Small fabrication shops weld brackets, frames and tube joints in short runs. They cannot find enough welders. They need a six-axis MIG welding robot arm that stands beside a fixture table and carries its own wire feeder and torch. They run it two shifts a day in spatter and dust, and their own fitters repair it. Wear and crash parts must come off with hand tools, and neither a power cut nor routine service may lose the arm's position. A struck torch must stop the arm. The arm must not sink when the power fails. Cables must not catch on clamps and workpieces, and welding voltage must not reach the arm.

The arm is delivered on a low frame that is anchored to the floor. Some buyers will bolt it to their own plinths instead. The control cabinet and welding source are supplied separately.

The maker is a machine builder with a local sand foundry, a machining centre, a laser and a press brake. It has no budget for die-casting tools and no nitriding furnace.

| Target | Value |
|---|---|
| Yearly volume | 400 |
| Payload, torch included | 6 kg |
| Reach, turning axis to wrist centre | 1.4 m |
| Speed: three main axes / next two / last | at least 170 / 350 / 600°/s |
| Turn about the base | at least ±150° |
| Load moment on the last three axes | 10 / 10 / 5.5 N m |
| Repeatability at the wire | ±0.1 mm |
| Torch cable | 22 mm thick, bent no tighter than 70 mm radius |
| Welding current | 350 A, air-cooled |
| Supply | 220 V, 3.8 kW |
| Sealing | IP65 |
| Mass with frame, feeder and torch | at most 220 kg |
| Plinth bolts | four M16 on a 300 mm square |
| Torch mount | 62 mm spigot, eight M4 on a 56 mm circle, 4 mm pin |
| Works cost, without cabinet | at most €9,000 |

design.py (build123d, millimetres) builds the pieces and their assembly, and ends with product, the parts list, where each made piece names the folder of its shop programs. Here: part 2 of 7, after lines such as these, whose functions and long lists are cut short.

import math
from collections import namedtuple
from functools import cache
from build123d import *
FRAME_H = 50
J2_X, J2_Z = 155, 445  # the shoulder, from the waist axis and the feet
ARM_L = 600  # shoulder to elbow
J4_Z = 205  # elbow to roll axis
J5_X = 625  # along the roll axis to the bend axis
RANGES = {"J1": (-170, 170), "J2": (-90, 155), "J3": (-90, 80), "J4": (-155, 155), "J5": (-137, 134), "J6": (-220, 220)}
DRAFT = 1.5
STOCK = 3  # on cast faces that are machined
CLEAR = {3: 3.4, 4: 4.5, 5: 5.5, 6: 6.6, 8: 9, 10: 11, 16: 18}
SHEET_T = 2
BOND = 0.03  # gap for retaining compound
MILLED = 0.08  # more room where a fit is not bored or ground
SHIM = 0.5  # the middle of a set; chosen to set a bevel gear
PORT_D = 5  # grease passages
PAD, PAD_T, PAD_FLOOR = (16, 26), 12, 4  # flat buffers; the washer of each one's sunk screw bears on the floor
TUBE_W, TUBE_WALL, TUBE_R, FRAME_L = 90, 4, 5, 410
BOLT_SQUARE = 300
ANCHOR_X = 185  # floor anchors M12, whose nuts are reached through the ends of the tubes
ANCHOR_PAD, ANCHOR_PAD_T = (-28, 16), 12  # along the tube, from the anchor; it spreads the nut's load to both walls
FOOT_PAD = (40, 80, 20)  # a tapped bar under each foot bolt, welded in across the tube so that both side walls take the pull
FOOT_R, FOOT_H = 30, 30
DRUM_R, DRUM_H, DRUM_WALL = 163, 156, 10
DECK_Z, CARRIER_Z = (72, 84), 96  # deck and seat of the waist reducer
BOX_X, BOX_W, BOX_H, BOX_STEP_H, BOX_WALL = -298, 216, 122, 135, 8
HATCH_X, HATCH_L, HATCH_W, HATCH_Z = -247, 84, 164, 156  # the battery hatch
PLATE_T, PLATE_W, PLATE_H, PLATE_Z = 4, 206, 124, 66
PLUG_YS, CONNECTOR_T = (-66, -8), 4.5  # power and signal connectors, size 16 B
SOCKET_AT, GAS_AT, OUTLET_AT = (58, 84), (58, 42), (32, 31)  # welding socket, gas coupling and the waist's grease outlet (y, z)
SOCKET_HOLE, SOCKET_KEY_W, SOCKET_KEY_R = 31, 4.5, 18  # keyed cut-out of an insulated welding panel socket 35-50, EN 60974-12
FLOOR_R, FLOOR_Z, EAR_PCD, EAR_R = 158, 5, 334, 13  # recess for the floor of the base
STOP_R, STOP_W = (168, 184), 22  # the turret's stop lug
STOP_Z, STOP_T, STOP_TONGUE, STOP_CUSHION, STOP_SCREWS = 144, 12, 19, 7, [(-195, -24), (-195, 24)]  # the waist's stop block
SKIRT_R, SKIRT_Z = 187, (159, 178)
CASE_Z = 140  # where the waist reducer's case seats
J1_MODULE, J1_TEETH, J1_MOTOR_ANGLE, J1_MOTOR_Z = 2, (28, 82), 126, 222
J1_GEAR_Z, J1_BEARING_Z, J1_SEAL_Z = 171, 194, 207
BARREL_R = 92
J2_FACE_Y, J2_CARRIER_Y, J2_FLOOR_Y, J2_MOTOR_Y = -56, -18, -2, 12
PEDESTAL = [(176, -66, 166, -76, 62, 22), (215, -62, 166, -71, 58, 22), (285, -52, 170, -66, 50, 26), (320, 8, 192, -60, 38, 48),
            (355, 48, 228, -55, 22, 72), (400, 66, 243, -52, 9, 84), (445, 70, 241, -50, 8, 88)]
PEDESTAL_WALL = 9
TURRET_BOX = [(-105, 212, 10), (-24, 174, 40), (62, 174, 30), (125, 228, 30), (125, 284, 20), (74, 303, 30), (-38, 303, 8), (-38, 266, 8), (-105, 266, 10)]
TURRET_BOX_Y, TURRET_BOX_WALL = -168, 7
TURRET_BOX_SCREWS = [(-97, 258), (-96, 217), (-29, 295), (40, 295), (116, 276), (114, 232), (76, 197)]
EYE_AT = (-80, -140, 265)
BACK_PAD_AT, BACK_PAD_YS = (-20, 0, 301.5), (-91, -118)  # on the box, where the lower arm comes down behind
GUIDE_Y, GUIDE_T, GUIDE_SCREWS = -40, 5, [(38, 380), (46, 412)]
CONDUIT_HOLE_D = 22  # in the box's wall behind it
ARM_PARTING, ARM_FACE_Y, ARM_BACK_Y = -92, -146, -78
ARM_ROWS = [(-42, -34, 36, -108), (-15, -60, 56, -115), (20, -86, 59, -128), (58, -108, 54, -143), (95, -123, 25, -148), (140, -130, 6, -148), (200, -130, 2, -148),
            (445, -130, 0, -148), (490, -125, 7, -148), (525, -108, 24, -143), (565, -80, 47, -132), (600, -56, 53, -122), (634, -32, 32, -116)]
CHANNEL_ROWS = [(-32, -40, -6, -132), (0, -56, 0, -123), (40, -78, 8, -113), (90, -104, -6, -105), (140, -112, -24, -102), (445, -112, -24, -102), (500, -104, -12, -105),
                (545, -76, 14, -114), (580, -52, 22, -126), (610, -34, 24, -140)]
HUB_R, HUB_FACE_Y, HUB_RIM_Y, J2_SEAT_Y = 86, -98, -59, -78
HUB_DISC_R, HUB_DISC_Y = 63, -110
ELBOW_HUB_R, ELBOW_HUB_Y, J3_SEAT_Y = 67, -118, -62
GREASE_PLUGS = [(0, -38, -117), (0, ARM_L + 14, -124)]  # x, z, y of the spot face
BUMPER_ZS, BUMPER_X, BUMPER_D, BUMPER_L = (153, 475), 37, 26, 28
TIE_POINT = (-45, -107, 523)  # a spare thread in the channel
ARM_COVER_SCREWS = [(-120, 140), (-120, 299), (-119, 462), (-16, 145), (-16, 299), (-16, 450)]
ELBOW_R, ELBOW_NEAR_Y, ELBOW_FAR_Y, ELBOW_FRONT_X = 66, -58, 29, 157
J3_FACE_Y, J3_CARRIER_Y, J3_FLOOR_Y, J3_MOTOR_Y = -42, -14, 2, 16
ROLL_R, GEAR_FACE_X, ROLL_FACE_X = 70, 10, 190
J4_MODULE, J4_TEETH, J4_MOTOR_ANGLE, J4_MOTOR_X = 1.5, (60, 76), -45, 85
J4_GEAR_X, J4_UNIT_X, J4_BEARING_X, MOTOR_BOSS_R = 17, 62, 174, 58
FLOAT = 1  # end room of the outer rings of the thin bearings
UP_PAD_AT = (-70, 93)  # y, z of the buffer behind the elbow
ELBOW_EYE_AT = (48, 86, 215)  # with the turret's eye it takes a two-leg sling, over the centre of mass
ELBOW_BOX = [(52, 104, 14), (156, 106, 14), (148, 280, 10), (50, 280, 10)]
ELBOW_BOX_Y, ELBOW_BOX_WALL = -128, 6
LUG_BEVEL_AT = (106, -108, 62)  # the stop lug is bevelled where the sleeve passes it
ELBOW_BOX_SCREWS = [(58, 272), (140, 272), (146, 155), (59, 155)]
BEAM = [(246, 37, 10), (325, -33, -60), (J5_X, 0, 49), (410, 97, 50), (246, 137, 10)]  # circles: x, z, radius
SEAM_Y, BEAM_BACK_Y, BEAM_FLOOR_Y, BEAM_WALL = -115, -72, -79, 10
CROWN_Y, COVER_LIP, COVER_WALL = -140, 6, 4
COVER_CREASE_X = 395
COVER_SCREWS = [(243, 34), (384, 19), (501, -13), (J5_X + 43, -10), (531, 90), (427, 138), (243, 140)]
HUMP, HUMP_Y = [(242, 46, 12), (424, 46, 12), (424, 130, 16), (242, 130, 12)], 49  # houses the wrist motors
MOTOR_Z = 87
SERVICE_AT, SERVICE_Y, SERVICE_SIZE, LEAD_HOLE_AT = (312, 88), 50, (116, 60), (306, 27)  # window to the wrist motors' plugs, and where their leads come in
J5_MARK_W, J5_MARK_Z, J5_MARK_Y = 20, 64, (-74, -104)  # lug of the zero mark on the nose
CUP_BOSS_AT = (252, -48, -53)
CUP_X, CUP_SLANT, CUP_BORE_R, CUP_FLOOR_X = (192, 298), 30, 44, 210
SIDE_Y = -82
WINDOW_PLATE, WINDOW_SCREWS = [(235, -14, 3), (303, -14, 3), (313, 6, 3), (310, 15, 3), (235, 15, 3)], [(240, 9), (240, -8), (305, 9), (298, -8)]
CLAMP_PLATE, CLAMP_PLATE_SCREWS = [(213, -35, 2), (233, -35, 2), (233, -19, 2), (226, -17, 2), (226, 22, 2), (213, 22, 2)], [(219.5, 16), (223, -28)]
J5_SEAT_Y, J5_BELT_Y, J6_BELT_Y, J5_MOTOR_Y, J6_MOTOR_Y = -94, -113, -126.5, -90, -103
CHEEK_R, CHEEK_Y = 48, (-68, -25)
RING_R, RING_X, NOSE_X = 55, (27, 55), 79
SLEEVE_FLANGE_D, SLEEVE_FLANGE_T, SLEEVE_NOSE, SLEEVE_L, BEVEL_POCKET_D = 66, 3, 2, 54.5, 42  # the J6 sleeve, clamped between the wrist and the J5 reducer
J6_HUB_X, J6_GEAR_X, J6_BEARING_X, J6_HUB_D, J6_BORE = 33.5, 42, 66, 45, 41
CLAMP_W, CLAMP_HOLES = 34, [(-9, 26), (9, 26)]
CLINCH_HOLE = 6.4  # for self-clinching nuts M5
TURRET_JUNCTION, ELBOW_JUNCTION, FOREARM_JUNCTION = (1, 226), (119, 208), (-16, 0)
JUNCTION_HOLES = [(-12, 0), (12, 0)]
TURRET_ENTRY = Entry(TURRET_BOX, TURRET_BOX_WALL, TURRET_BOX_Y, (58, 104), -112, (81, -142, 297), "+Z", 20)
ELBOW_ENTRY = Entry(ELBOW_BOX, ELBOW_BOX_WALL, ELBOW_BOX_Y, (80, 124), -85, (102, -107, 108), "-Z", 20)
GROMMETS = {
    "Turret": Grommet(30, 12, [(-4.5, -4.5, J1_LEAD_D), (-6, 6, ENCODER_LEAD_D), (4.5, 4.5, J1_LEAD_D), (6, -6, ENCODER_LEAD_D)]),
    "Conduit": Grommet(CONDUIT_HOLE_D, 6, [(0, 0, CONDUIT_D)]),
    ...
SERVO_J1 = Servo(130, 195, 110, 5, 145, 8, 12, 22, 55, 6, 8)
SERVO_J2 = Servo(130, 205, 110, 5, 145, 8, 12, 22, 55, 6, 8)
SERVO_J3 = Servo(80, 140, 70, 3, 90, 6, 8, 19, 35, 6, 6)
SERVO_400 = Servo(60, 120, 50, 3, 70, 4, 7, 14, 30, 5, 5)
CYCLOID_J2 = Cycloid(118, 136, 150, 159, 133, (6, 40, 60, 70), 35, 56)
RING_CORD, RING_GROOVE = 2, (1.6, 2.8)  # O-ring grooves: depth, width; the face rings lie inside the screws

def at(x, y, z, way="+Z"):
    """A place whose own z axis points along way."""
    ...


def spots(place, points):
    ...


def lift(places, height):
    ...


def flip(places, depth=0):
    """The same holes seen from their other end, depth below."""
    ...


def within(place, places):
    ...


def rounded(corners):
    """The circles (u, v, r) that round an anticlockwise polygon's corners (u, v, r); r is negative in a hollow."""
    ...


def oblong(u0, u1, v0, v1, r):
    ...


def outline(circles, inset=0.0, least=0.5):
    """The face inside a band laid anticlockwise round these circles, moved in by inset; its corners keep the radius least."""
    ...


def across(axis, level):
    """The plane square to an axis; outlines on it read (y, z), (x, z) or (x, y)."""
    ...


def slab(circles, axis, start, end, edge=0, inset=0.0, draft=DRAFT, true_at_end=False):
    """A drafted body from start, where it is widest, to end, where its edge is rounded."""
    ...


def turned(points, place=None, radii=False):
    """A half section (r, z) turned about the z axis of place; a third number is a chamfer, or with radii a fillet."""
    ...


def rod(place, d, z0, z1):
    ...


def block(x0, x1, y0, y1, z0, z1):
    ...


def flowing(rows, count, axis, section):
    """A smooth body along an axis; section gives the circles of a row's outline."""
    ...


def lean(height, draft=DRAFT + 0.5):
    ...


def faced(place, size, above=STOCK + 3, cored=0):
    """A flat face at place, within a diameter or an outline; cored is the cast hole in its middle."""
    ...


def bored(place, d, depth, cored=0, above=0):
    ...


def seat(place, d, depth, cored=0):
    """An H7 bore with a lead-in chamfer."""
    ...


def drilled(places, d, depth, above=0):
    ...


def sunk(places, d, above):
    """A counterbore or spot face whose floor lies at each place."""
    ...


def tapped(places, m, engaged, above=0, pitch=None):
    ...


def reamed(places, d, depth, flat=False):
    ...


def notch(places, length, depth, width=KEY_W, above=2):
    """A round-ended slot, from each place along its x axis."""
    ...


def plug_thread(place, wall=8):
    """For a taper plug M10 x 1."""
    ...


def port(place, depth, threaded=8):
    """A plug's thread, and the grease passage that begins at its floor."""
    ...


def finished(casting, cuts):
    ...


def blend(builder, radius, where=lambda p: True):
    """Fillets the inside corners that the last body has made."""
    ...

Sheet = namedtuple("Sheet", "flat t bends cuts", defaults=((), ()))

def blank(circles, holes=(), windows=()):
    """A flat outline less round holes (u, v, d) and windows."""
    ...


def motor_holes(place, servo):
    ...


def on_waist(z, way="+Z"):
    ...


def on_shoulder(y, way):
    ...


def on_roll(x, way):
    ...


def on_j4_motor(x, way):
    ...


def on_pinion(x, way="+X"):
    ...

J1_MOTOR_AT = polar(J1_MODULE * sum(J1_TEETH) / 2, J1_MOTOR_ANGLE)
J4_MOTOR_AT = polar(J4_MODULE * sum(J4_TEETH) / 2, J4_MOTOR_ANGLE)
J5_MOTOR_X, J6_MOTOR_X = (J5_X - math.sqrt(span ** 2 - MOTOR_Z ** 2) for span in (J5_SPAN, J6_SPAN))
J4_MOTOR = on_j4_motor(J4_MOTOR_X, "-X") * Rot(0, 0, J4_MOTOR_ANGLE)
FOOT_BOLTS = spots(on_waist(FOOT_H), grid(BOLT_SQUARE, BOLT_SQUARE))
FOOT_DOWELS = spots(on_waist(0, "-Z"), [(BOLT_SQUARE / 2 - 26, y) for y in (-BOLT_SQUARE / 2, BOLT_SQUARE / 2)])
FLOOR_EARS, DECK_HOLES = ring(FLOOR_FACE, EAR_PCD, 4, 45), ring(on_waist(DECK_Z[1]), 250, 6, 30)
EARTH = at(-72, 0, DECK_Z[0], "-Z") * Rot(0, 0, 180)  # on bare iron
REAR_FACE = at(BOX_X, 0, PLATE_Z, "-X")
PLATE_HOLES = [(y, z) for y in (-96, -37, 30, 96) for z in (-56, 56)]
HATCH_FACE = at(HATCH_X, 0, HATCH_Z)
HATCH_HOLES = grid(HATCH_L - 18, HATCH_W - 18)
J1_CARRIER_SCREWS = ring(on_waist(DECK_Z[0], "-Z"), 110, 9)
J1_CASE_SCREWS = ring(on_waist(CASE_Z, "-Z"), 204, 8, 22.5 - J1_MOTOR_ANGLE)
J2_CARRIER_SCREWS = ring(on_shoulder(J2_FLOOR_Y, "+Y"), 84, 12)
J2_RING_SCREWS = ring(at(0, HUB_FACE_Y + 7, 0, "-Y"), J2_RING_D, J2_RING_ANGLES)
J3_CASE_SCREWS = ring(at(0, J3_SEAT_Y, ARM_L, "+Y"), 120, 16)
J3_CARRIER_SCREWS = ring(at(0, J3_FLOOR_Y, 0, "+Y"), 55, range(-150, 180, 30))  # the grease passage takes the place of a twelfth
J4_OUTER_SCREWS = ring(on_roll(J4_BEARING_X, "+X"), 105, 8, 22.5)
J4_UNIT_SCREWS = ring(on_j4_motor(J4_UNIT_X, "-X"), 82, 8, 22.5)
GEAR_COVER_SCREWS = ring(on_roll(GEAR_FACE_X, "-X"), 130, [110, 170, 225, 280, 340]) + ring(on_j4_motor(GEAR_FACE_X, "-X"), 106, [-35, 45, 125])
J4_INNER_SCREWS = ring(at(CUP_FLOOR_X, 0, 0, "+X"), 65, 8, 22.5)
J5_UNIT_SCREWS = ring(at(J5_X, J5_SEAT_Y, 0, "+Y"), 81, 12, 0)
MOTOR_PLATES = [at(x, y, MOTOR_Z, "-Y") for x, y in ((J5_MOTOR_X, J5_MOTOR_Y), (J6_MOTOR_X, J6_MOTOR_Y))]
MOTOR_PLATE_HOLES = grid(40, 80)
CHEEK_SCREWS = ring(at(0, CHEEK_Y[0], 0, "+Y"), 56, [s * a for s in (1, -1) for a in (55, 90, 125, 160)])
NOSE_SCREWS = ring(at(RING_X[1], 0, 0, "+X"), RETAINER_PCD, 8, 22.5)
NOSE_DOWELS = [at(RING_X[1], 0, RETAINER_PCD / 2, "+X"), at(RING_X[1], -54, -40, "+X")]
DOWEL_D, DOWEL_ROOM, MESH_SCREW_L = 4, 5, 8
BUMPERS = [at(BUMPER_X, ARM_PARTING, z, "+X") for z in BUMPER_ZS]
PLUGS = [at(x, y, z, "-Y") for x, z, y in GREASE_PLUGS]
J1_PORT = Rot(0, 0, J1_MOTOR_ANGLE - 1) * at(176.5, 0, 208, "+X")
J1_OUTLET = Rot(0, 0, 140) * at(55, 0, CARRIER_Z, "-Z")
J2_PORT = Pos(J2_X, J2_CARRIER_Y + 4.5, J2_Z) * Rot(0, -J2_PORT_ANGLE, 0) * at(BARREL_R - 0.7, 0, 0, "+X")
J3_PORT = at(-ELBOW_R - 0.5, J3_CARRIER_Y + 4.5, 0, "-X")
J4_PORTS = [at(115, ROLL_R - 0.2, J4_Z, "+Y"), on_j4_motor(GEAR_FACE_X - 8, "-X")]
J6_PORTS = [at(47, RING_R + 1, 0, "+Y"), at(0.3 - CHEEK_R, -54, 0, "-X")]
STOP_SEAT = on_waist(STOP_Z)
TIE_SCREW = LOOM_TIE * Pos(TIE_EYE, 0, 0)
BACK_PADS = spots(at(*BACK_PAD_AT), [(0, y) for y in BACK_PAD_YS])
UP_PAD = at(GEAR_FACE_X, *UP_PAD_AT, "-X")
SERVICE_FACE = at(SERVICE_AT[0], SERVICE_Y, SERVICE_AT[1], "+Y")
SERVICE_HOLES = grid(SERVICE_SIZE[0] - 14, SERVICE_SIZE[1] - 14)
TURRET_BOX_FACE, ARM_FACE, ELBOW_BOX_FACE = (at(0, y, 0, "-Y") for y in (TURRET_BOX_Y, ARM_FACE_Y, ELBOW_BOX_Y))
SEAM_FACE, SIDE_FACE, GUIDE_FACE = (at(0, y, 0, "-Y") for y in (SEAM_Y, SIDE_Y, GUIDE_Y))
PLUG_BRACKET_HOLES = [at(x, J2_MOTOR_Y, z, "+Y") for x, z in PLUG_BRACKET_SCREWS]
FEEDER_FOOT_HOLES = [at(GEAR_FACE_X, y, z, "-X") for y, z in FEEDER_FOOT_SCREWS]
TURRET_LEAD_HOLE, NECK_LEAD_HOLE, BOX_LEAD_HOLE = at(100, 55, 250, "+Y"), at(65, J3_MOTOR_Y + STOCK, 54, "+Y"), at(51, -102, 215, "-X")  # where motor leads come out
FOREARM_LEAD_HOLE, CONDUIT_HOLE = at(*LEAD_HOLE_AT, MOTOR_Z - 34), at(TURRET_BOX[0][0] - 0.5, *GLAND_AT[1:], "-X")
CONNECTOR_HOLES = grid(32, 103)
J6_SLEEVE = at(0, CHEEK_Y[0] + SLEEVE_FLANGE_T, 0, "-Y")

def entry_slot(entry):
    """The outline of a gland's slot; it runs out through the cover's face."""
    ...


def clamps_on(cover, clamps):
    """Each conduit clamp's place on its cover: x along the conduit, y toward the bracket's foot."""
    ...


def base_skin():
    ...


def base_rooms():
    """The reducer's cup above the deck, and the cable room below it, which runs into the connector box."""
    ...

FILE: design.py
def base_cuts():
    return [faced(on_waist(0, "-Z"), oblong(BOX_X - 40, 215, -215, 215, 26), above=STOCK),
            faced(on_waist(DECK_Z[0], "-Z"), 160, above=STOCK, cored=68),
            bored(on_waist(0, "-Z"), 2 * FLOOR_R, FLOOR_Z, cored=300), sunk(FLOOR_EARS, 2 * EAR_R, FLOOR_Z), tapped(FLOOR_EARS, 4, 8), tapped([EARTH], 5, 9),
            drilled(J1_CARRIER_SCREWS, CLEAR[10], CARRIER_Z - DECK_Z[0] + 1), drilled(flip(FOOT_BOLTS, FOOT_H), CLEAR[16], FOOT_H + 2), reamed(FOOT_DOWELS, 12, FOOT_H + 3),
            drilled(lift([J1_OUTLET], CARRIER_Z - DECK_Z[0]), 15, CARRIER_Z - DECK_Z[0] + 1),
            faced(on_waist(CARRIER_Z + 4), 170, above=STOCK, cored=68), seat(on_waist(CARRIER_Z + 4), 140 + MILLED, 4, cored=68),
            bored(on_waist(CARRIER_Z), 76, CARRIER_Z - DECK_Z[0] + 1, cored=68), sunk(FOOT_BOLTS, 34, 2),
            faced(HATCH_FACE, oblong(-HATCH_L / 2 - 12, HATCH_L / 2 + 12, -HATCH_W / 2 - 12, HATCH_W / 2 + 12, 11), above=STOCK),
            tapped(spots(HATCH_FACE, HATCH_HOLES), 4, 8),
            faced(STOP_SEAT, oblong(HATCH_X + HATCH_L / 2 + 0.8, 1.5 - DRUM_R, -48, 48, 11), above=STOCK), tapped(spots(STOP_SEAT, STOP_SCREWS), 8, 13),
            notch([on_waist(DRUM_H) * Rot(0, 0, 90) * Pos(DRUM_R - 7, 0, 0)], 6, 5),
            faced(REAR_FACE, oblong(-BOX_W / 2 - 56, BOX_W / 2 + 56, -100, 96, 26), above=6), tapped(spots(REAR_FACE, PLATE_HOLES), 5, 7)]


def deck_holes():
    """The casting is screwed to the mill's table through them; they are plugged afterwards."""
    return drilled(DECK_HOLES, 6.6, DECK_Z[1] - DECK_Z[0] + 2)


def tie_hole():
    return tapped([TIE_SCREW], 4, 9, above=1)


def make_base():
    return finished(base_skin().cut(*base_rooms()), [deck_holes(), tie_hole(), *base_cuts()])


# ================================================================ turret
MOTOR_PAD = [(-158, 0, 3), (26, 0, 3), (22, 84, 20), (-54, 178, 26), (-154, 108, 26)]


def pedestal_section(x0, x1, y0, y1, xr):
    """Widest at y = 0, where the mould parts."""
    _, *near, _, far_front, far_rear = rounded([(x0, 0, 4), (x0 + lean(y0) + 6, y0, 18), (x1 - lean(y0), y0, 16), (x1 + 0.5, 0, 100), (x1 - lean(y1), y1, min(14, y1 - 5)), (xr, y1, 12)])
    return [(x0 + 4.5, 0, 4), *near, (x1 - 23.5, 0, 24), far_front, far_rear]


def stop_pad(bumper, angle, back, half):
    """The outline of a pad that a bumper's face (x, z) meets when its link has turned by angle."""
    turn = Rot(0, angle, 0)
    corners = [(turn * Pos(bumper[0] + dx, 0, bumper[1] + dz)).position for dx, dz in ((0, -half), (back, -half), (back, half), (0, half))]
    return [(p.X, p.Z) for p in corners]


@cache
def turret_dome():
    """Roof of the gear chamber, with the boss for the centre gear's bearing and seal."""
    return turned([(0, 165), (96, 165), (96, 199, 6), (50, 204, 4), (47, J1_MOTOR_Z - 2, 4), (0, J1_MOTOR_Z - 1)], radii=True)


@cache
def turret_skin():
    pad = [(J2_X + x, J2_Z + z, 8) for x, z in stop_pad((BUMPER_X + BUMPER_L, BUMPER_ZS[0]), RANGES["J2"][1] + 2, 48, 22)]
    motor_pad = slab(rounded(MOTOR_PAD), "Z", SKIRT_Z[1] - 4, J1_MOTOR_Z + 10, draft=0)
    rib = rounded([(140, 205, 5), (158, 205, 5), (234, 385, 6), (140, 385, 5)])
    with BuildPart() as turret:
        add(flowing(PEDESTAL, 16, "Z", pedestal_section))
        add(turned([(0, CASE_Z - STOCK), (110.5, CASE_Z - STOCK), (111.5, SKIRT_Z[0]), (SKIRT_R, SKIRT_Z[0]), (SKIRT_R, SKIRT_Z[1], 4), (60, SKIRT_Z[1] + 11), (0, SKIRT_Z[1] + 11)], radii=True))
        blend(turret, 5)
        add(turned([(0, J2_FACE_Y - STOCK), (BARREL_R - 2, J2_FACE_Y - STOCK), (BARREL_R, 0), (BARREL_R - 0.2, 5, 12), (BARREL_R - 6, J2_MOTOR_Y + STOCK), (0, J2_MOTOR_Y + STOCK)], on_shoulder(0, "+Y"), True))
        add(slab(rounded(TURRET_BOX), "Y", 0, TURRET_BOX_Y - STOCK, true_at_end=True, draft=1))
        add(slab(rounded(pad), "Y", -40, -106, edge=5, true_at_end=True))
        add(slab(rib, "Y", 0, -18, edge=4) + slab(rib, "Y", 0, 8, edge=4))  # rib under the shoulder
        blend(turret, 3)
        add(turret_dome())
        add(motor_pad.split(Plane((0, 0, J1_MOTOR_Z + 6), z_dir=(0, lean(1, 1.2), 1)), Keep.BOTTOM))
        add(slab(rounded([(20, 300, 10), (80, 300, 10), (80, 440, 10), (38, 428, 12), (24, 378, 30)]), "Y", 0, GUIDE_Y - STOCK))  # ear of the wire guide
        add(slab(oblong(176, 224, 356, 390, 10), "Y", 0, J2_MOTOR_Y + STOCK))
        add(block(*STOP_R, -STOP_W / 2, STOP_W / 2, SKIRT_Z[0] - 13, SKIRT_Z[0] + 1))
    return turret.part


@cache
def turret_rooms():
    """Gear chamber, pinion pocket, recess under the skirt, the cable room in box and pedestal, and the shoulder's bore."""
    chamber = turned([(0, CASE_Z - 20), (86, CASE_Z - 20), (83.5, J1_BEARING_Z - 5, 5), (20, J1_BEARING_Z - 5), (20, J1_MOTOR_Z + 2), (0, J1_MOTOR_Z + 2)], radii=True)
    pinion = turned([(0, 168), (30, 168), (30, J1_MOTOR_Z - 3), (50, J1_MOTOR_Z - 3), (51, J1_MOTOR_Z + 30), (0, J1_MOTOR_Z + 30)], Pos(*J1_MOTOR_AT))
    with BuildPart() as recess:
        add(slab(rounded(MOTOR_PAD), "Z", 165, J1_MOTOR_Z - 22, edge=4, inset=11))
        add(turned([(118, 160), (163, 160), (162, J1_MOTOR_Z), (119, J1_MOTOR_Z)]), mode=Mode.INTERSECT)
        add(turned([(115, SKIRT_Z[0] - 1), (166, SKIRT_Z[0] - 1), (165, 171, 5), (116, 175, 5)], radii=True))
        add(rod(Pos(*J1_MOTOR_AT), 84, CASE_Z, J1_MOTOR_Z), mode=Mode.SUBTRACT)
    with BuildPart() as room:
        add(slab(rounded(TURRET_BOX), "Y", TURRET_BOX_Y - 25, -8, inset=TURRET_BOX_WALL, draft=0))
        add(block(-90, 100, -200, 0, 170, 191), mode=Mode.SUBTRACT)
        add([rod(p, 15, -170, 30) for p in spots(TURRET_BOX_FACE, TURRET_BOX_SCREWS)] + [rod(at(*EYE_AT), 26, -22, 0)] + [rod(p, 14, -15, 0) for p in BACK_PADS], mode=Mode.SUBTRACT)
        add(rod(CONDUIT_HOLE, CONDUIT_HOLE_D + 4, -TURRET_BOX_WALL - 13, -TURRET_BOX_WALL - 0.5))  # the drill runs out here
        loft([across("Z", z) * outline(pedestal_section(*row), PEDESTAL_WALL, least=3) for z, *row in [(195, *PEDESTAL[1][1:]), *PEDESTAL[2:4], (342, 40, 210, -56, 27, 66)]], ruled=True)
        add(turret_dome(), mode=Mode.SUBTRACT)
        add(slab(rounded([(66, 330, 8), (186, 330, 8), (218, 392, 8), (80, 392, 8)]), "Y", -43, -10, draft=0) - rod(on_shoulder(0, "+Y"), 172, -60, 10))
        add(slab(entry_slot(TURRET_ENTRY), "Z", 270, 312, draft=0).intersect(slab(rounded(TURRET_BOX), "Y", -193, -100, inset=-1.5, draft=0)))  # way of the harness
    shoulder = turned([(0, J2_FACE_Y - 20), (74, J2_FACE_Y - 20), (72, J2_CARRIER_Y - 8, 4), (16, J2_CARRIER_Y - 8), (16, J2_FLOOR_Y + 4), (51, J2_FLOOR_Y + 4, 4),
                       (52, J2_MOTOR_Y + 20), (0, J2_MOTOR_Y + 20)], on_shoulder(0, "+Y"), True)
    return [chamber, pinion, recess.part, room.part, shoulder]


def turret_cuts():
    motor = at(*J1_MOTOR_AT, J1_MOTOR_Z) * Rot(0, 0, J1_MOTOR_ANGLE)
    return [faced(on_waist(CASE_Z, "-Z"), 236, above=STOCK, cored=166), seat(on_waist(CASE_Z, "-Z"), 182 + MILLED, 26, cored=166),
            bored(on_waist(CASE_Z + 26, "-Z"), 174, J1_BEARING_Z - 2 - CASE_Z - 26, cored=166), tapped(J1_CASE_SCREWS, 8, 15),
            faced(on_waist(J1_BEARING_Z - 2, "-Z"), 174, above=8),
            seat(on_waist(J1_BEARING_Z - 2, "-Z"), 78, 12 + FLOAT), bored(on_waist(J1_BEARING_Z + 10 + FLOAT, "-Z"), 70, 3 - FLOAT), seat(on_waist(J1_SEAL_Z, "-Z"), 62, 8),
            bored(on_waist(J1_SEAL_Z + 8, "-Z"), 48, 8), notch([on_waist(SKIRT_Z[0], "-Z") * Rot(0, 0, -90) * Pos(DRUM_R, 0, 0)], SKIRT_R - DRUM_R + 2, 3),
            faced(motor, rounded([(-68, -90, 11), (84, -90, 11), (84, 90, 11), (-43, 90, 11), (-68, 56, 11)]), above=7), seat(motor, 110, 7), bored(motor * Pos(0, 0, -7), 68, J1_MOTOR_Z - 7 - 165),
            tapped(motor_holes(motor, SERVO_J1), 8, 13), sunk([at(*EYE_AT)], 36, STOCK), tapped([at(*EYE_AT)], 10, 17),
            faced(at(*BACK_PAD_AT), oblong(-11, 11, BACK_PAD_YS[1] - 16, BACK_PAD_YS[0] + 16, 5.5), above=4), tapped(BACK_PADS, 4, 8),
            faced(on_shoulder(J2_FACE_Y, "-Y"), 186, above=STOCK, cored=142), bored(on_shoulder(J2_FACE_Y, "-Y"), CYCLOID_J2.body + 4, J2_CARRIER_Y - 4 - J2_FACE_Y, cored=142),
            faced(on_shoulder(J2_CARRIER_Y - 4, "-Y"), CYCLOID_J2.body + 4, above=8), seat(on_shoulder(J2_CARRIER_Y - 4, "-Y"), 118, 4),
            faced(TURRET_BOX_FACE, oblong(-135, 155, SKIRT_Z[1] + 3, 333, 11), above=STOCK), tapped(spots(TURRET_BOX_FACE, TURRET_BOX_SCREWS), 5, 8),
            faced(GUIDE_FACE, rounded([(8, 364, 11), (58, 364, 11), (60, 440, 11), (20, 440, 11)]), above=STOCK), tapped(spots(GUIDE_FACE, GUIDE_SCREWS), 6, 9),
            notch([on_shoulder(J2_FACE_Y, "-Y") * Pos(BARREL_R - 5, 0, 0)], 6, 6, above=0),
            faced(on_shoulder(J2_MOTOR_Y, "+Y"), oblong(-100, 100, -100, 89, 11), above=14), seat(on_shoulder(J2_MOTOR_Y, "+Y"), 110, J2_MOTOR_Y - J2_FLOOR_Y),
            seat(on_shoulder(J2_FLOOR_Y, "+Y"), 52, 7), bored(on_shoulder(J2_FLOOR_Y - 7, "+Y"), 40, 10),
            drilled(J2_CARRIER_SCREWS, CLEAR[8], J2_FLOOR_Y - J2_CARRIER_Y + 1), tapped(motor_holes(on_shoulder(J2_MOTOR_Y, "+Y"), SERVO_J2), 8, 13),
            tapped(PLUG_BRACKET_HOLES, 5, 8), bored(TURRET_LEAD_HOLE, GROMMETS["Turret"].hole, 14, above=3)]


def turret_ports():
    return port(J1_PORT, 36) + port(J2_PORT, BARREL_R - 20, 20) + [drilled([CONDUIT_HOLE], CONDUIT_HOLE_D, TURRET_BOX_WALL + 2, above=2)]


def make_turret():
    return finished(turret_skin().cut(*turret_rooms()), turret_cuts() + turret_ports())


# ================================================================ lower arm
def arm_section(x0, x1, y):
    out, back = lean(y - ARM_PARTING), lean(ARM_BACK_Y - ARM_PARTING, 4)
    return rounded([(x0 + out, y, 8), (x1 - out, y, 8), (x1, ARM_PARTING, 20), (x1 - back, ARM_BACK_Y, 8), (x0 + back, ARM_BACK_Y, 8), (x0, ARM_PARTING, 20)])


def channel_section(x0, x1, y):
    return rounded([(x0 - 2, -160, 3), (x1 + 2, -160, 3), (x1 - 1, y, 14), (x0 + 1, y, 14)])


def rimmed(r, *points):
    """The half section of a hub that is widest, r, at the arm's parting."""
    return [(0, points[0][1]), *(p for p in points if p[1] < ARM_PARTING), (r, ARM_PARTING), *(p for p in points if p[1] > ARM_PARTING), (0, points[-1][1])]


@cache
def lower_arm_skin():
    ear = [(x, ARM_L + z, 4) for x, z in stop_pad((GEAR_FACE_X - PAD_T, UP_PAD_AT[1] - 15), RANGES["J3"][0] - 1, -22, 32)]
    with BuildPart() as arm:
        add(flowing(ARM_ROWS, 40, "Z", arm_section))
        add(turned(rimmed(HUB_R, (HUB_DISC_R - 2, HUB_DISC_Y, 5), (HUB_DISC_R, HUB_FACE_Y, 2), (HUB_R - 0.3, HUB_FACE_Y, 3), (HUB_R - 1, HUB_RIM_Y + STOCK)), at(0, 0, 0, "+Y"), True))
        add(turned(rimmed(ELBOW_HUB_R + 1, (48, ELBOW_HUB_Y, 10), (ELBOW_HUB_R, -96, 8), (ELBOW_HUB_R, J3_SEAT_Y + STOCK)), at(0, 0, ARM_L, "+Y"), True))
        add(flowing(CHANNEL_ROWS, 30, "Z", channel_section), mode=Mode.SUBTRACT)
        for (x, z, y), end in zip(GREASE_PLUGS, (2, ARM_L - 16)):  # raised bosses of the grease plugs
            add(slab([(x, z, 13), (x, end, 12)], "Y", -100, y - 1, edge=2))
        for z in BUMPER_ZS:
            for y in (-15, 15):
                add(slab(oblong(-12, BUMPER_X + 2, z - 16, z + 16, 7), "Y", ARM_PARTING, ARM_PARTING + y, edge=5))
        for z, r in ((0, HUB_R), (ARM_L, ELBOW_HUB_R)):  # pads of the zero marks
            for y in (-97, -64):
                add(slab(oblong(r - 6, r + 4, z - 20, z + 20, 3), "Y", ARM_PARTING, y))
        for y in (ARM_PARTING - 5, J3_SEAT_Y - 0.5):  # meets the buffer behind the elbow
            add(slab(rounded(ear[::-1]), "Y", ARM_PARTING, y, edge=2, inset=-0.8))
    return arm.part


@cache
def lower_arm_rooms():
    return [turned([(0, -97), (50, -97, 4), (52, -87, 2), (62, -87, 3), (63, -75, 2), (76, -75, 3), (77, -45), (0, -45)], at(0, 0, 0, "+Y"), True),
            turned([(0, -100), (40, -100, 10), (43, -69, 2), (48, -69, 2), (49, -45), (0, -45)], at(0, 0, ARM_L, "+Y"), True)]


def lower_arm_cuts():
    return [faced(at(0, HUB_RIM_Y, 0, "+Y"), 196, above=STOCK, cored=150), bored(at(0, HUB_RIM_Y, 0, "+Y"), 161, HUB_RIM_Y - J2_SEAT_Y, cored=120),
            seat(at(0, J2_SEAT_Y, 0, "+Y"), 133 + MILLED, 12, cored=98),
            faced(at(0, J3_SEAT_Y, ARM_L, "+Y"), 156, above=STOCK, cored=94), seat(at(0, J3_SEAT_Y, ARM_L, "+Y"), 105, 10, cored=82), tapped(J3_CASE_SCREWS, 5, 12),
            faced(ARM_FACE, oblong(-160, 70, 40, 545, 26), above=STOCK), tapped(spots(ARM_FACE, ARM_COVER_SCREWS), 5, 8),
            sunk(J2_RING_SCREWS, 11, 48), drilled(flip(J2_RING_SCREWS, J2_SEAT_Y - HUB_FACE_Y - 7), CLEAR[6], J2_SEAT_Y - HUB_FACE_Y - 6),
            sunk(PLUGS, 16, 6), tapped(PLUGS, 10, 8, pitch=1), drilled(PLUGS, 6, 26),
            sunk(BUMPERS, 44, 3), tapped(BUMPERS, 6, 10), sunk([at(*TIE_POINT, "-Y")], 12, 6), tapped([at(*TIE_POINT, "-Y")], 6, 9),
            notch([at(HUB_R + 1.5, HUB_RIM_Y, 0, "+Y")], 5, 14, above=0), notch([at(ELBOW_HUB_R + 2.5, J3_SEAT_Y, ARM_L, "+Y")], 5, 14, above=0)]


def make_lower_arm():
    return finished(lower_arm_skin().cut(*lower_arm_rooms()), lower_arm_cuts())


# ================================================================ elbow housing
NECK = [(0, 0, ELBOW_R), (ELBOW_FRONT_X - 12, 112, 12), (ELBOW_FRONT_X - 12, 196, 12), (18, 196, 12), (-10, 82, -14)]
NECK_ROOM = [(36, 68, 8), (68, 36, 8), (138, 116, 9), (138, 150, 9), (36, 150, 9)]

@cache
def elbow_skin():
    bumper = (BUMPER_X + BUMPER_L, BUMPER_ZS[1] - ARM_L)
    (x0, z0), _, _, (x1, z1) = stop_pad(bumper, -RANGES["J3"][1] - 2, 0, 16)
    lug = [(70, z1 + (z1 - z0) * (70 - x1) / (x1 - x0), 6), (x0, z0, 6), (x0 - 2, z0 + 13, 6), (106, 80, 14), (76, 76, 8)]
    rear = GEAR_FACE_X - STOCK - 2.5
    my, mz = J4_MOTOR_AT[0], J4_Z + J4_MOTOR_AT[1]
    with BuildPart() as elbow:
        add(slab(NECK, "Y", 0, ELBOW_NEAR_Y, edge=8, inset=-1) + slab(NECK, "Y", 0, J3_MOTOR_Y + STOCK, edge=11, inset=-1))
        add(turned([(0, rear), (ROLL_R + 1, rear + 2), (ROLL_R + 1, 70, 20), (ROLL_R, 80, 20), (ROLL_R, ROLL_FACE_X + 2), (0, ROLL_FACE_X + 4)], on_roll(0, "+X"), True))
        add(slab(rounded(ELBOW_BOX), "Y", 0, ELBOW_BOX_Y - STOCK, true_at_end=True, draft=1))
        blend(elbow, 4, lambda p: p.Y < -50 and p.X < 110)
        add(slab(rounded([(60, 70, 10), (122, 70, 10), (ELBOW_FRONT_X + 2, 112, 12), (ELBOW_FRONT_X + 2, 190, 10), (60, 190, 10)]), "Y", 0, ELBOW_FAR_Y, edge=6))
        boss = slab([(3, mz - MOTOR_BOSS_R + 1, 3), (my, mz, MOTOR_BOSS_R), (8, J4_Z + 30, 8)], "X", rear - 2, J4_MOTOR_X + 8, draft=0)
        add(boss.split(Plane((rear, 0, 0), z_dir=(1, -lean(1, 1.1), 0))).split(Plane((J4_MOTOR_X + 5, 0, 0), z_dir=(1, lean(1, 1.1), 0)), Keep.BOTTOM))
        lug = slab(rounded(lug), "Y", 0, ARM_PARTING - 16, edge=3, true_at_end=True)  # meets the upper bumper
        add(lug.split(Plane(LUG_BEVEL_AT, z_dir=(-1, -2, 2)), Keep.BOTTOM))
        add(slab(oblong(GEAR_FACE_X - STOCK, 34, UP_PAD_AT[1] - 14, UP_PAD_AT[1] + 16, 4), "Y", -40, UP_PAD_AT[0] - PAD[0] / 2, true_at_end=True))  # seat of the buffer
        add(slab(oblong(ELBOW_R - 2, ELBOW_R + 10, -20, 20, 3), "Y", 0, ELBOW_NEAR_Y - 1, true_at_end=True, draft=1))  # pad of the zero mark
        add(slab(oblong(ELBOW_EYE_AT[0] - 16, ELBOW_EYE_AT[0] + 16, 165, ELBOW_EYE_AT[2] + STOCK, 4), "Y", 66, ELBOW_EYE_AT[1] + 15, edge=2, true_at_end=True))
    return elbow.part


@cache
def elbow_rooms():
    """The roll bore, the cable room in box and neck, and the pockets of the two reducers."""
    bore = turned([(0, -20), (56, -20), (56, J4_GEAR_X + 12, 3), (45, J4_GEAR_X + 13, 3), (45, 60, 20), (60, 85, 20), (60, 140, 10), (41, 156, 5),
                   (41, ROLL_FACE_X + 30), (0, ROLL_FACE_X + 30)], on_roll(0, "+X"), True)
    with BuildPart() as room:
        add(slab(rounded(ELBOW_BOX), "Y", ELBOW_BOX_Y - 22, -76, inset=ELBOW_BOX_WALL, draft=0))
        add([rod(p, 14, -60, 30) for p in spots(ELBOW_BOX_FACE, ELBOW_BOX_SCREWS)], mode=Mode.SUBTRACT)
        add(slab(oblong(76, 142, 114, 146, 12), "Y", -80, -44, draft=0))
        add(slab(rounded(NECK_ROOM), "Y", -49, 8, draft=0))
        add(rod(on_roll(0, "+X"), 2 * ROLL_R - 6, 20, 160), mode=Mode.SUBTRACT)
        add(rod(at(0, 0, 0, "+Y"), 128, -60, 30), mode=Mode.SUBTRACT)
        add(slab(entry_slot(ELBOW_ENTRY), "Z", 103.5, 120, draft=0) & block(0, ELBOW_FRONT_X, ELBOW_BOX_Y - 22, 0, 0, J4_Z))  # way of the harness
    elbow = turned([(0, -75), (53, -75), (51, -22, 4), (13, -22), (13, 5), (31, 5, 3), (32, 35), (0, 35)], at(0, 0, 0, "+Y"), True)
    drive = turned([(0, -20), (45, -20), (45, J4_UNIT_X - STOCK, 3), (21, J4_UNIT_X - STOCK), (21, J4_MOTOR_X + 30), (0, J4_MOTOR_X + 30)], on_j4_motor(0, "+X"), True)
    return [bore, room.part, elbow, drive]


def elbow_cuts():
    rear, front = on_roll(GEAR_FACE_X, "-X"), on_j4_motor(J4_MOTOR_X, "+X") * Rot(0, 0, J4_MOTOR_ANGLE)
    return [faced(at(0, J3_FACE_Y, 0, "-Y"), 140, above=17, cored=100), bored(at(0, J3_FACE_Y, 0, "-Y"), 111, 24, cored=100),
            faced(at(0, J3_CARRIER_Y - 4, 0, "-Y"), 111, above=8), seat(at(0, J3_CARRIER_Y - 4, 0, "-Y"), 94, 4),
            faced(ELBOW_BOX_FACE, oblong(22, 186, 76, 336, 26), above=STOCK), tapped(spots(ELBOW_BOX_FACE, ELBOW_BOX_SCREWS), 5, 8),
            notch([at(ELBOW_R + 2, ELBOW_NEAR_Y, 0, "-Y")], 14, 6),
            faced(at(0, J3_MOTOR_Y, 0, "+Y"), oblong(-44, 44, -44, 44, 11), above=16), seat(at(0, J3_MOTOR_Y, 0, "+Y"), 70, J3_MOTOR_Y - J3_FLOOR_Y),
            seat(at(0, J3_FLOOR_Y, 0, "+Y"), 40, 7), bored(at(0, J3_FLOOR_Y - 7, 0, "+Y"), 32, 10),
            drilled(J3_CARRIER_SCREWS, CLEAR[8], J3_FLOOR_Y - J3_CARRIER_Y + 1), tapped(motor_holes(at(0, J3_MOTOR_Y, 0, "+Y"), SERVO_J3), 6, 12),
            drilled([NECK_LEAD_HOLE], GROMMETS["Neck"].hole, 12),
            faced(rear, oblong(-100, 160, -100, 136, 11), above=30), seat(rear, 121, 23, cored=108), bored(on_j4_motor(GEAR_FACE_X, "-X"), 97, J4_UNIT_X - GEAR_FACE_X, cored=42),
            seat(on_j4_motor(J4_UNIT_X, "-X"), 70, 6), tapped(GEAR_COVER_SCREWS, 4, 10),
            faced(on_roll(ROLL_FACE_X, "+X"), 150, above=4, cored=80), seat(on_roll(ROLL_FACE_X, "+X"), 120, ROLL_FACE_X - J4_BEARING_X, cored=80),
            bored(on_roll(J4_BEARING_X, "+X"), 93, 3, cored=80), seat(on_roll(J4_BEARING_X - 3, "+X"), 90, 8, cored=80), tapped(J4_OUTER_SCREWS, 5, 11),
            faced(front, oblong(-31.5, 70, -34, 34, 11), above=6), seat(front, 50, J4_MOTOR_X - J4_UNIT_X - 5),
            notch([on_roll(ROLL_FACE_X, "+X") * Pos(ROLL_R - 4, 0, 0)], 6, 5, above=0),
            bored(BOX_LEAD_HOLE, GROMMETS["Box"].hole, 9, above=2), sunk([at(*ELBOW_EYE_AT)], 28, STOCK + 1), tapped([at(*ELBOW_EYE_AT)], 10, 17)]


def elbow_deep_holes():
    """Threads beside high walls and grease ports, for long tools in a jig."""
    return [tapped(J4_UNIT_SCREWS, 4, 8), tapped(FEEDER_FOOT_HOLES, 6, 12), tapped([UP_PAD], 4, 8), tapped(flip(motor_holes(J4_MOTOR, SERVO_400)), 4, 9), *port(J3_PORT, ELBOW_R - 14), plug_thread(J4_PORTS[0], 11)]


def make_elbow_housing():
    return finished(elbow_skin().cut(*elbow_rooms()), elbow_cuts() + elbow_deep_holes())


# ================================================================ forearm
GUSSET = [(262, -58, 52, -20), (300, -54, 52, -24), (335, -36, 52, -40), (362, -4, 52, -56), (410, 22, 56, -68)]  # x, lower z, upper z, inner y


def gusset_section(z0, z1, y):
    return rounded([(-79, z0 + 0.62 * (y + 79), 4), (y, z0, 4), (y, z1, 4), (-79, z1, 4)])


def bead(disc):
    return disc.fillet(5, [e for f in disc.faces().filter_by(GeomType.PLANE) for e in f.edges()])


def service_outline(centre, r=7):
    (x, z), (long, high) = centre, SERVICE_SIZE
    return oblong(x - long / 2, x + long / 2, z - high / 2, z + high / 2, r)


@cache
def forearm_skin():
    x0, x1 = CUP_X
    mouth = Plane(Pos(x1, 0, 0) * Rot(0, 0, CUP_SLANT) * at(0, 0, 0, "+X"))
    with BuildPart() as forearm:
        add(slab(BEAM, "Y", BEAM_BACK_Y - 8, SEAM_Y - STOCK, true_at_end=True))
        add(slab(BEAM, "Y", BEAM_BACK_Y - 8, BEAM_BACK_Y, edge=4, inset=-lean(SEAM_Y - STOCK - BEAM_BACK_Y + 8, DRAFT)))
        cup = turned([(0, x0 - 8), (39, x0 - 7.5), (39.5, x0 - 0.5), (ROLL_R, x0 + 0.5, 2), (ROLL_R, x0 + 34, 14), (62, x0 + 58, 30), (57, x1 + 60), (0, x1 + 60)], at(0, 0, 0, "+X"), True)
        add(cup.split(mouth.offset(-4), Keep.BOTTOM))
        with BuildSketch(mouth):
            Ellipse(67 / math.cos(math.radians(CUP_SLANT)), 67)
        add(bead(extrude(amount=-13, mode=Mode.PRIVATE)))
        add(slab(rounded(HUMP), "Y", 0, BEAM_BACK_Y - 4, draft=1))
        add(slab(rounded(HUMP), "Y", 0, HUMP_Y, edge=10, draft=1))
        add(slab(service_outline(SERVICE_AT), "Y", HUMP_Y - 12, SERVICE_Y + STOCK, inset=-1, true_at_end=True))
        add(turned([(0, -26), (9, -26), (8, 0, 2), (0, 0)], at(*CUP_BOSS_AT, "-Y"), True))
        add(slab(oblong(J5_X - J5_MARK_W / 2, J5_X + J5_MARK_W / 2, 30, J5_MARK_Z, 4), "Y", *J5_MARK_Y, edge=2))
        add(flowing(GUSSET, 10, "X", gusset_section))
        add(slab(rounded([(210, -39, 5), (238, -39, 5), (240, -21, 5), (310, -21, 12), (342, 36, 5), (210, 36, 5)]), "Y", -30, SIDE_Y - 2, true_at_end=True))
    return forearm.part


@cache
def forearm_rooms():
    """The belt tray with the motor pocket, and the way of the torch cable."""
    with BuildPart() as tray:
        add(slab(BEAM, "Y", SEAM_Y - 20, BEAM_FLOOR_Y, inset=BEAM_WALL - 0.5, draft=1))
        add(rod(at(J5_X, 0, 0, "+Y"), 104, J5_SEAT_Y - 8, -60), mode=Mode.SUBTRACT)
        add(slab(rounded([(230, J6_MOTOR_Y - 2, 1), (326, J6_MOTOR_Y - 2, 3), (334, J5_MOTOR_Y - 2, 3), (422, J5_MOTOR_Y - 2, 3), (426, -60, 1), (230, -60, 1)]), "Z", 0, 160, draft=0), mode=Mode.SUBTRACT)
        add(slab(oblong(J6_MOTOR_X - 37, J5_MOTOR_X + 37, MOTOR_Z - 34, MOTOR_Z + 34, 7), "Y", SEAM_Y + 5, HUMP_Y - 7, edge=4, draft=0))
        add(rod(at(J5_X, 0, 0, "+Y"), 54, SEAM_Y + 5, BEAM_BACK_Y + 10))
        add(rod(at(J5_X, 0, 0, "+Y"), 82, J5_SEAT_Y + STOCK, BEAM_BACK_Y + 15))
        add([rod(FOREARM_LEAD_HOLE, GROMMETS["Forearm"].hole, -33, 0), rod(FOREARM_LEAD_HOLE, GROMMETS["Forearm"].hole + 6, 0, 20)])
        add(slab(service_outline(SERVICE_AT, 25), "Y", HUMP_Y - 14, SERVICE_Y + 24, inset=9, draft=0))
    way = turned([(0, CUP_X[0] - 30), (22, CUP_X[0] - 30), (22, CUP_FLOOR_X + STOCK), (CUP_BORE_R, CUP_FLOOR_X + STOCK, 2), (CUP_BORE_R, 440), (0, 440)], at(0, 0, 0, "+X"), True)
    window = slab(oblong(247, 292, -8, 9, 7), "Y", SIDE_Y - 14, -30, draft=0)
    return [tray.part, way, window]


def forearm_cuts():
    back, x = at(J5_X, BEAM_BACK_Y, 0, "+Y"), J4_BEARING_X + 15
    return [faced(SEAM_FACE, oblong(208, 704, -80, 176, 26), above=STOCK), tapped(spots(SEAM_FACE, COVER_SCREWS), 4, 8),
            *[faced(plate, oblong(-36, 36, -47, 47, 5), above=2.5) for plate in MOTOR_PLATES],
            faced(SIDE_FACE, rounded([(200, -50, 6), (330, -50, 6), (345, 20, 6), (229, 20, 6), (229, 44, 6), (200, 44, 6)]), above=2),
            tapped(spots(SIDE_FACE, WINDOW_SCREWS + CLAMP_PLATE_SCREWS), 3, 6),
            seat(back, 90, BEAM_BACK_Y - J5_SEAT_Y), bored(at(J5_X, J5_SEAT_Y, 0, "+Y"), 62, 9),
            faced(SERVICE_FACE, oblong(-75, 75, -45, 45, 11), above=STOCK), tapped(spots(SERVICE_FACE, SERVICE_HOLES), 4, 8), notch([back * Pos(-58, 0, 0)], 8, 3),
            faced(at(x, 0, 0, "-X"), 100, above=5.5, cored=44), seat(at(x, 0, 0, "-X"), 55, 10, cored=44),
            bored(at(x + 10, 0, 0, "-X"), 50, CUP_FLOOR_X - x - 6, cored=44), notch([at(CUP_X[0], ROLL_R - 4, 0, "-X")], 6, 5),
            drilled(flip(J4_INNER_SCREWS, CUP_FLOOR_X - x), CLEAR[5], CUP_FLOOR_X - x + 4),
            faced(at(CUP_FLOOR_X, 0, 0, "+X"), 80, above=STOCK, cored=44)]


def forearm_deep_holes():
    """Small threads in pockets, for long tools in a jig."""
    return [tapped([p for plate in MOTOR_PLATES for p in spots(plate, MOTOR_PLATE_HOLES)], 4, 9), tapped(J5_UNIT_SCREWS, 3, 6), tapped([at(*CUP_BOSS_AT, "-Y")], 6, 9)]


def make_forearm():
    return finished(forearm_skin().cut(*forearm_rooms()), forearm_cuts() + forearm_deep_holes())


def crown():
    """The cover's raised middle, which steps up over the motor pulleys."""
    x, high = COVER_CREASE_X, CROWN_Y - 3
    with BuildPart() as body:
        add(slab(BEAM, "Y", SEAM_Y - COVER_LIP + 1, high, inset=3.5, draft=20))
        add(slab(rounded([(x - 22, high - 6, 1), (720, high - 6, 1), (720, CROWN_Y, 1), (x, CROWN_Y, 14)]), "Z", -80, 180, draft=0), mode=Mode.SUBTRACT)
        top = [f for f in body.faces() if f.normal_at().Y < -0.8]
        fillet([e for f in top for e in f.edges() if sum(e in g.edges() for g in top) == 1], 5)
    return body.part


@cache
def forearm_cover_skin():
    lip = SEAM_Y - COVER_LIP
    with BuildPart() as cover:
        add(slab(BEAM, "Y", SEAM_Y + 2, lip, edge=2))
        add(crown())
    return cover.part


@cache
def forearm_cover_rooms():
    with BuildPart() as room:
        add(slab(BEAM, "Y", SEAM_Y + 3, CROWN_Y + COVER_WALL, edge=2, inset=BEAM_WALL - 1, draft=11))
        add([turned([(0, -4), (6, -4), (8.5, 30), (0, 30)], p) for p in spots(SEAM_FACE, COVER_SCREWS)], mode=Mode.SUBTRACT)
    return [room.part]


def forearm_cover_cuts():
    heads = lift(spots(SEAM_FACE, COVER_SCREWS), COVER_LIP - 1)
    return [faced(at(0, SEAM_Y, 0, "+Y"), oblong(208, 704, -176, 80, 26), above=2), sunk(heads, 10, 20), drilled(flip(heads, COVER_LIP - 1), CLEAR[4], COVER_LIP + 2)]


def make_forearm_cover():
    return finished(forearm_cover_skin().cut(*forearm_cover_rooms()), forearm_cover_cuts())


# ================================================================ wrist housing
RING_FACETS = [(-66, -44, 10), (-50, -RING_R - 1, 12), (22, -RING_R - 1, 34), (RING_R + 1, -22, 34), (RING_R + 1, 22, 34), (22, RING_R + 1, 34), (-50, RING_R + 1, 12), (-66, 44, 10), (-67, 0, 100)]


@cache
def wrist_skin():
    x0, x1 = RING_X
    drafted = lambda *plan: slab(oblong(*plan, 5), "Z", 0, 70) + slab(oblong(*plan, 5), "Z", 0, -70)
    with BuildPart() as cheek:
        add(rod(at(0, 0, 0, "+Y"), 2 * CHEEK_R, CHEEK_Y[0] - 8, 0))
        add(drafted(-60, 60, CHEEK_Y[0] - 3.5, CHEEK_Y[1]), mode=Mode.INTERSECT)
        fillet([e for e in cheek.edges() if e.geom_type != GeomType.LINE and e.center().Y > CHEEK_Y[1] - 5], 7)
    with BuildPart() as wrist:
        add(slab(rounded(RING_FACETS), "X", x1 + 5, x0 - 5, draft=0))
        add(drafted(x0 - 1, x1 + 3.5, -90, 90), mode=Mode.INTERSECT)
        fillet(wrist.faces().sort_by(Axis.X)[0:2].edges().filter_by(lambda e: e.length < 100), 4)
        add(cheek.part)
        neck = oblong(-4, x0 + 14, -65, -29, 8)
        add(slab(neck, "Z", 0, CHEEK_R - 2, edge=6) + slab(neck, "Z", 0, 2 - CHEEK_R, edge=6))
    return wrist.part


@cache
def wrist_rooms():
    """The gear's pocket with the way of the torch cable, and the bevel gears' pocket."""
    return [turned([(0, 0), (20, 0), (20, J6_GEAR_X + 2), (33, J6_GEAR_X + 2, 3), (34, RING_X[1] + 25), (0, RING_X[1] + 25)], at(0, 0, 0, "+X"), True),
            turned([(0, CHEEK_Y[0] - 30), (18, CHEEK_Y[0] - 30), (18, CHEEK_Y[0] + 35, 3), (0, CHEEK_Y[0] + 35)], at(0, 0, 0, "+Y"), True)]


def wrist_cuts():
    face, floor, y = at(RING_X[1], 0, 0, "+X"), at(J6_GEAR_X - 1, 0, 0, "+X"), CHEEK_Y[0]
    return [faced(at(0, y, 0, "-Y"), 130, above=3.5), seat(at(0, y, 0, "-Y"), SLEEVE_FLANGE_D, SLEEVE_FLANGE_T, cored=36),
            bored(J6_SLEEVE, BEVEL_POCKET_D + 2 * RING_GROOVE[1], RING_GROOVE[0], cored=36), bored(J6_SLEEVE, BEVEL_POCKET_D, 35),
            drilled(flip(CHEEK_SCREWS), CLEAR[4], 24), sunk(lift(CHEEK_SCREWS, 22), 11, 22),
            notch([at(3 - CHEEK_R, y, 0, "-Y") * Rot(0, 0, 180)], 5, 3, above=0),
            faced(face, 184, above=3.5), bored(face, 88, RING_X[1] - J6_GEAR_X + 1, cored=40), seat(floor, 62, 8, cored=40), bored(floor * Pos(0, 0, -8), J6_HUB_D + 1, 10, cored=40),
            seat(on_pinion(RING_X[1]), 19 + BOND, RING_X[1] - 35 + SHIM), seat(on_pinion(35 - SHIM), 16 + BOND, 12), drilled([on_pinion(23 - SHIM)], 12, 6),
            drilled([floor * Pos(-36, 11, 0)], PORT_D, 26),  # joins the two gear rooms
            tapped(NOSE_SCREWS, 4, 8), reamed(NOSE_DOWELS, DOWEL_D, 8)]


def wrist_ports():
    return [plug_thread(J6_PORTS[0], 13), *port(J6_PORTS[1], 29)]


def make_wrist_housing():
    return finished(wrist_skin().cut(*wrist_rooms()), wrist_cuts() + wrist_ports())


# ================================================================ frame
def frame_tube(length):
    with BuildPart() as tube:
        with BuildSketch(Plane.YZ):
            RectangleRounded(TUBE_W, FRAME_H, TUBE_R)
            RectangleRounded(TUBE_W - 2 * TUBE_WALL, FRAME_H - 2 * TUBE_WALL, TUBE_R - TUBE_WALL, mode=Mode.SUBTRACT)
        extrude(amount=length / 2, both=True)
    return tube.part


def side_tube_cuts():
    return [drilled([at(x, 0, FRAME_H / 2) for x in (-BOLT_SQUARE / 2, BOLT_SQUARE / 2)], CLEAR[16], TUBE_WALL + 1),
            drilled([at(x, 0, -FRAME_H / 2, "-Z") for x in (-ANCHOR_X, ANCHOR_X)], 14, TUBE_WALL + 1)]


def make_side_tube():
    return finished(frame_tube(FRAME_L), side_tube_cuts())


def make_cross_tube():
    return frame_tube(BOLT_SQUARE - TUBE_W)


def foot_pad_cuts():
    return [tapped([Location()], 16, FOOT_PAD[2])]


def make_foot_pad():
    wide, long, thick = FOOT_PAD
    return finished(block(-wide / 2, wide / 2, -long / 2, long / 2, -thick, 0), foot_pad_cuts())


# ================================================================ covers and brackets of sheet
def screw_holes(points, m):
    return [(u, v, CLEAR[m]) for u, v in points]


def clinch_holes(clamps):
    return drilled([p for clamp in clamps_on(Pos(0, 0, SHEET_T), clamps) for p in spots(clamp, CLAMP_HOLES)], CLINCH_HOLE, SHEET_T + 1)


def junction_holes(junction):
    return [(junction[0] + u, junction[1] + v) for u, v in JUNCTION_HOLES]


def anchor_pad_sheet():
    half = TUBE_W / 2 - TUBE_WALL - 1.5
    return Sheet(blank(oblong(*ANCHOR_PAD, -half, half, 2), [(0, 0, 14)]), ANCHOR_PAD_T)


def stop_block_sheet():
    """The turret's lug meets its tongue from either side; it is replaced after a crash."""
    (x, y), half, tip = STOP_SCREWS[1], STOP_TONGUE / 2, 1 - STOP_R[0]
    side = [(tip, half, 3), (x + 8, half, 3), (x + 8, y + 9, 3), (x - 8, y + 9, 3)]
    return Sheet(blank(rounded(side + [(u, -v, r) for u, v, r in side[::-1]])), STOP_T, (), [drilled(spots(Pos(0, 0, STOP_T), STOP_SCREWS), CLEAR[8], STOP_T + 1)])


def stop_cushion_sheet():
    half, tip, root = STOP_TONGUE / 2, 1 - STOP_R[0], -STOP_R[1]
    side = [(tip + 5, half + STOP_CUSHION, 4), (root, half + STOP_CUSHION, 1), (root, half, 1), (tip, half, 3)]
    return Sheet(blank(rounded(side + [(u, -v, r) for u, v, r in side[::-1]])), STOP_T)


def buffer_pad_sheet():
    """Its hole grips the screw's sleeve, and is counterbored for washer and head."""
    return Sheet(blank(oblong(-PAD[0] / 2, PAD[0] / 2, -PAD[1] / 2, PAD[1] / 2, 3)), PAD_T, (),
                 [drilled([Pos(0, 0, PAD_T)], 5.8, PAD_T + 1), sunk([Pos(0, 0, PAD_FLOOR)], 9.4, PAD_T - PAD_FLOOR)])


def screw_ring_sheet():
    """Spreads the J3 carrier screws' load on the aluminium."""
    holes = [(*xyz(p.position)[:2], 8.6) for p in within(at(0, J3_FLOOR_Y, 0, "+Y").inverse(), J3_CARRIER_SCREWS)] + [(0, 0, 41)]
    return Sheet(Face(Wire.make_circle(34.5), [Wire.make_circle(d / 2, Plane((u, v, 0))) for u, v, d in holes]), SHEET_T)


def service_cover_sheet():
    return Sheet(blank(service_outline((0, 0)), screw_holes(SERVICE_HOLES + junction_holes(FOREARM_JUNCTION), 4)), SHEET_T)


def keyed_hole(u, v):
    """The welding socket's cut-out, with its notch along u."""
    r, half = SOCKET_HOLE / 2, SOCKET_KEY_W / 2
    side = [(SOCKET_KEY_R - 0.5, half - 0.5, 0.5), (r + 0.4, half + 0.5, -0.5)]
    return [(u + a, v + b, c) for a, b, c in [*side, (0, 0, r), *[(a, -b, c) for a, b, c in side[::-1]]]]


def connector_plate_sheet():
    sockets = [(y, PLATE_Z - z, 12.5) for y, z in (GAS_AT, OUTLET_AT)]
    cut_outs = [oblong(y - 17.5, y + 17.5, -41, 41, 2) for y in PLUG_YS]  # heavy-duty connector, size 16 B
    cut_outs.append(keyed_hole(SOCKET_AT[0], PLATE_Z - SOCKET_AT[1]))
    taps = [Pos(y + u, v, PLATE_T) for y in PLUG_YS for u, v in CONNECTOR_HOLES]
    return Sheet(blank(oblong(-PLATE_W / 2, PLATE_W / 2, -PLATE_H / 2 - 1, PLATE_H / 2 + 1, 6), screw_holes(PLATE_HOLES, 5) + sockets, cut_outs), PLATE_T, (), [tapped(taps, 4, PLATE_T)])
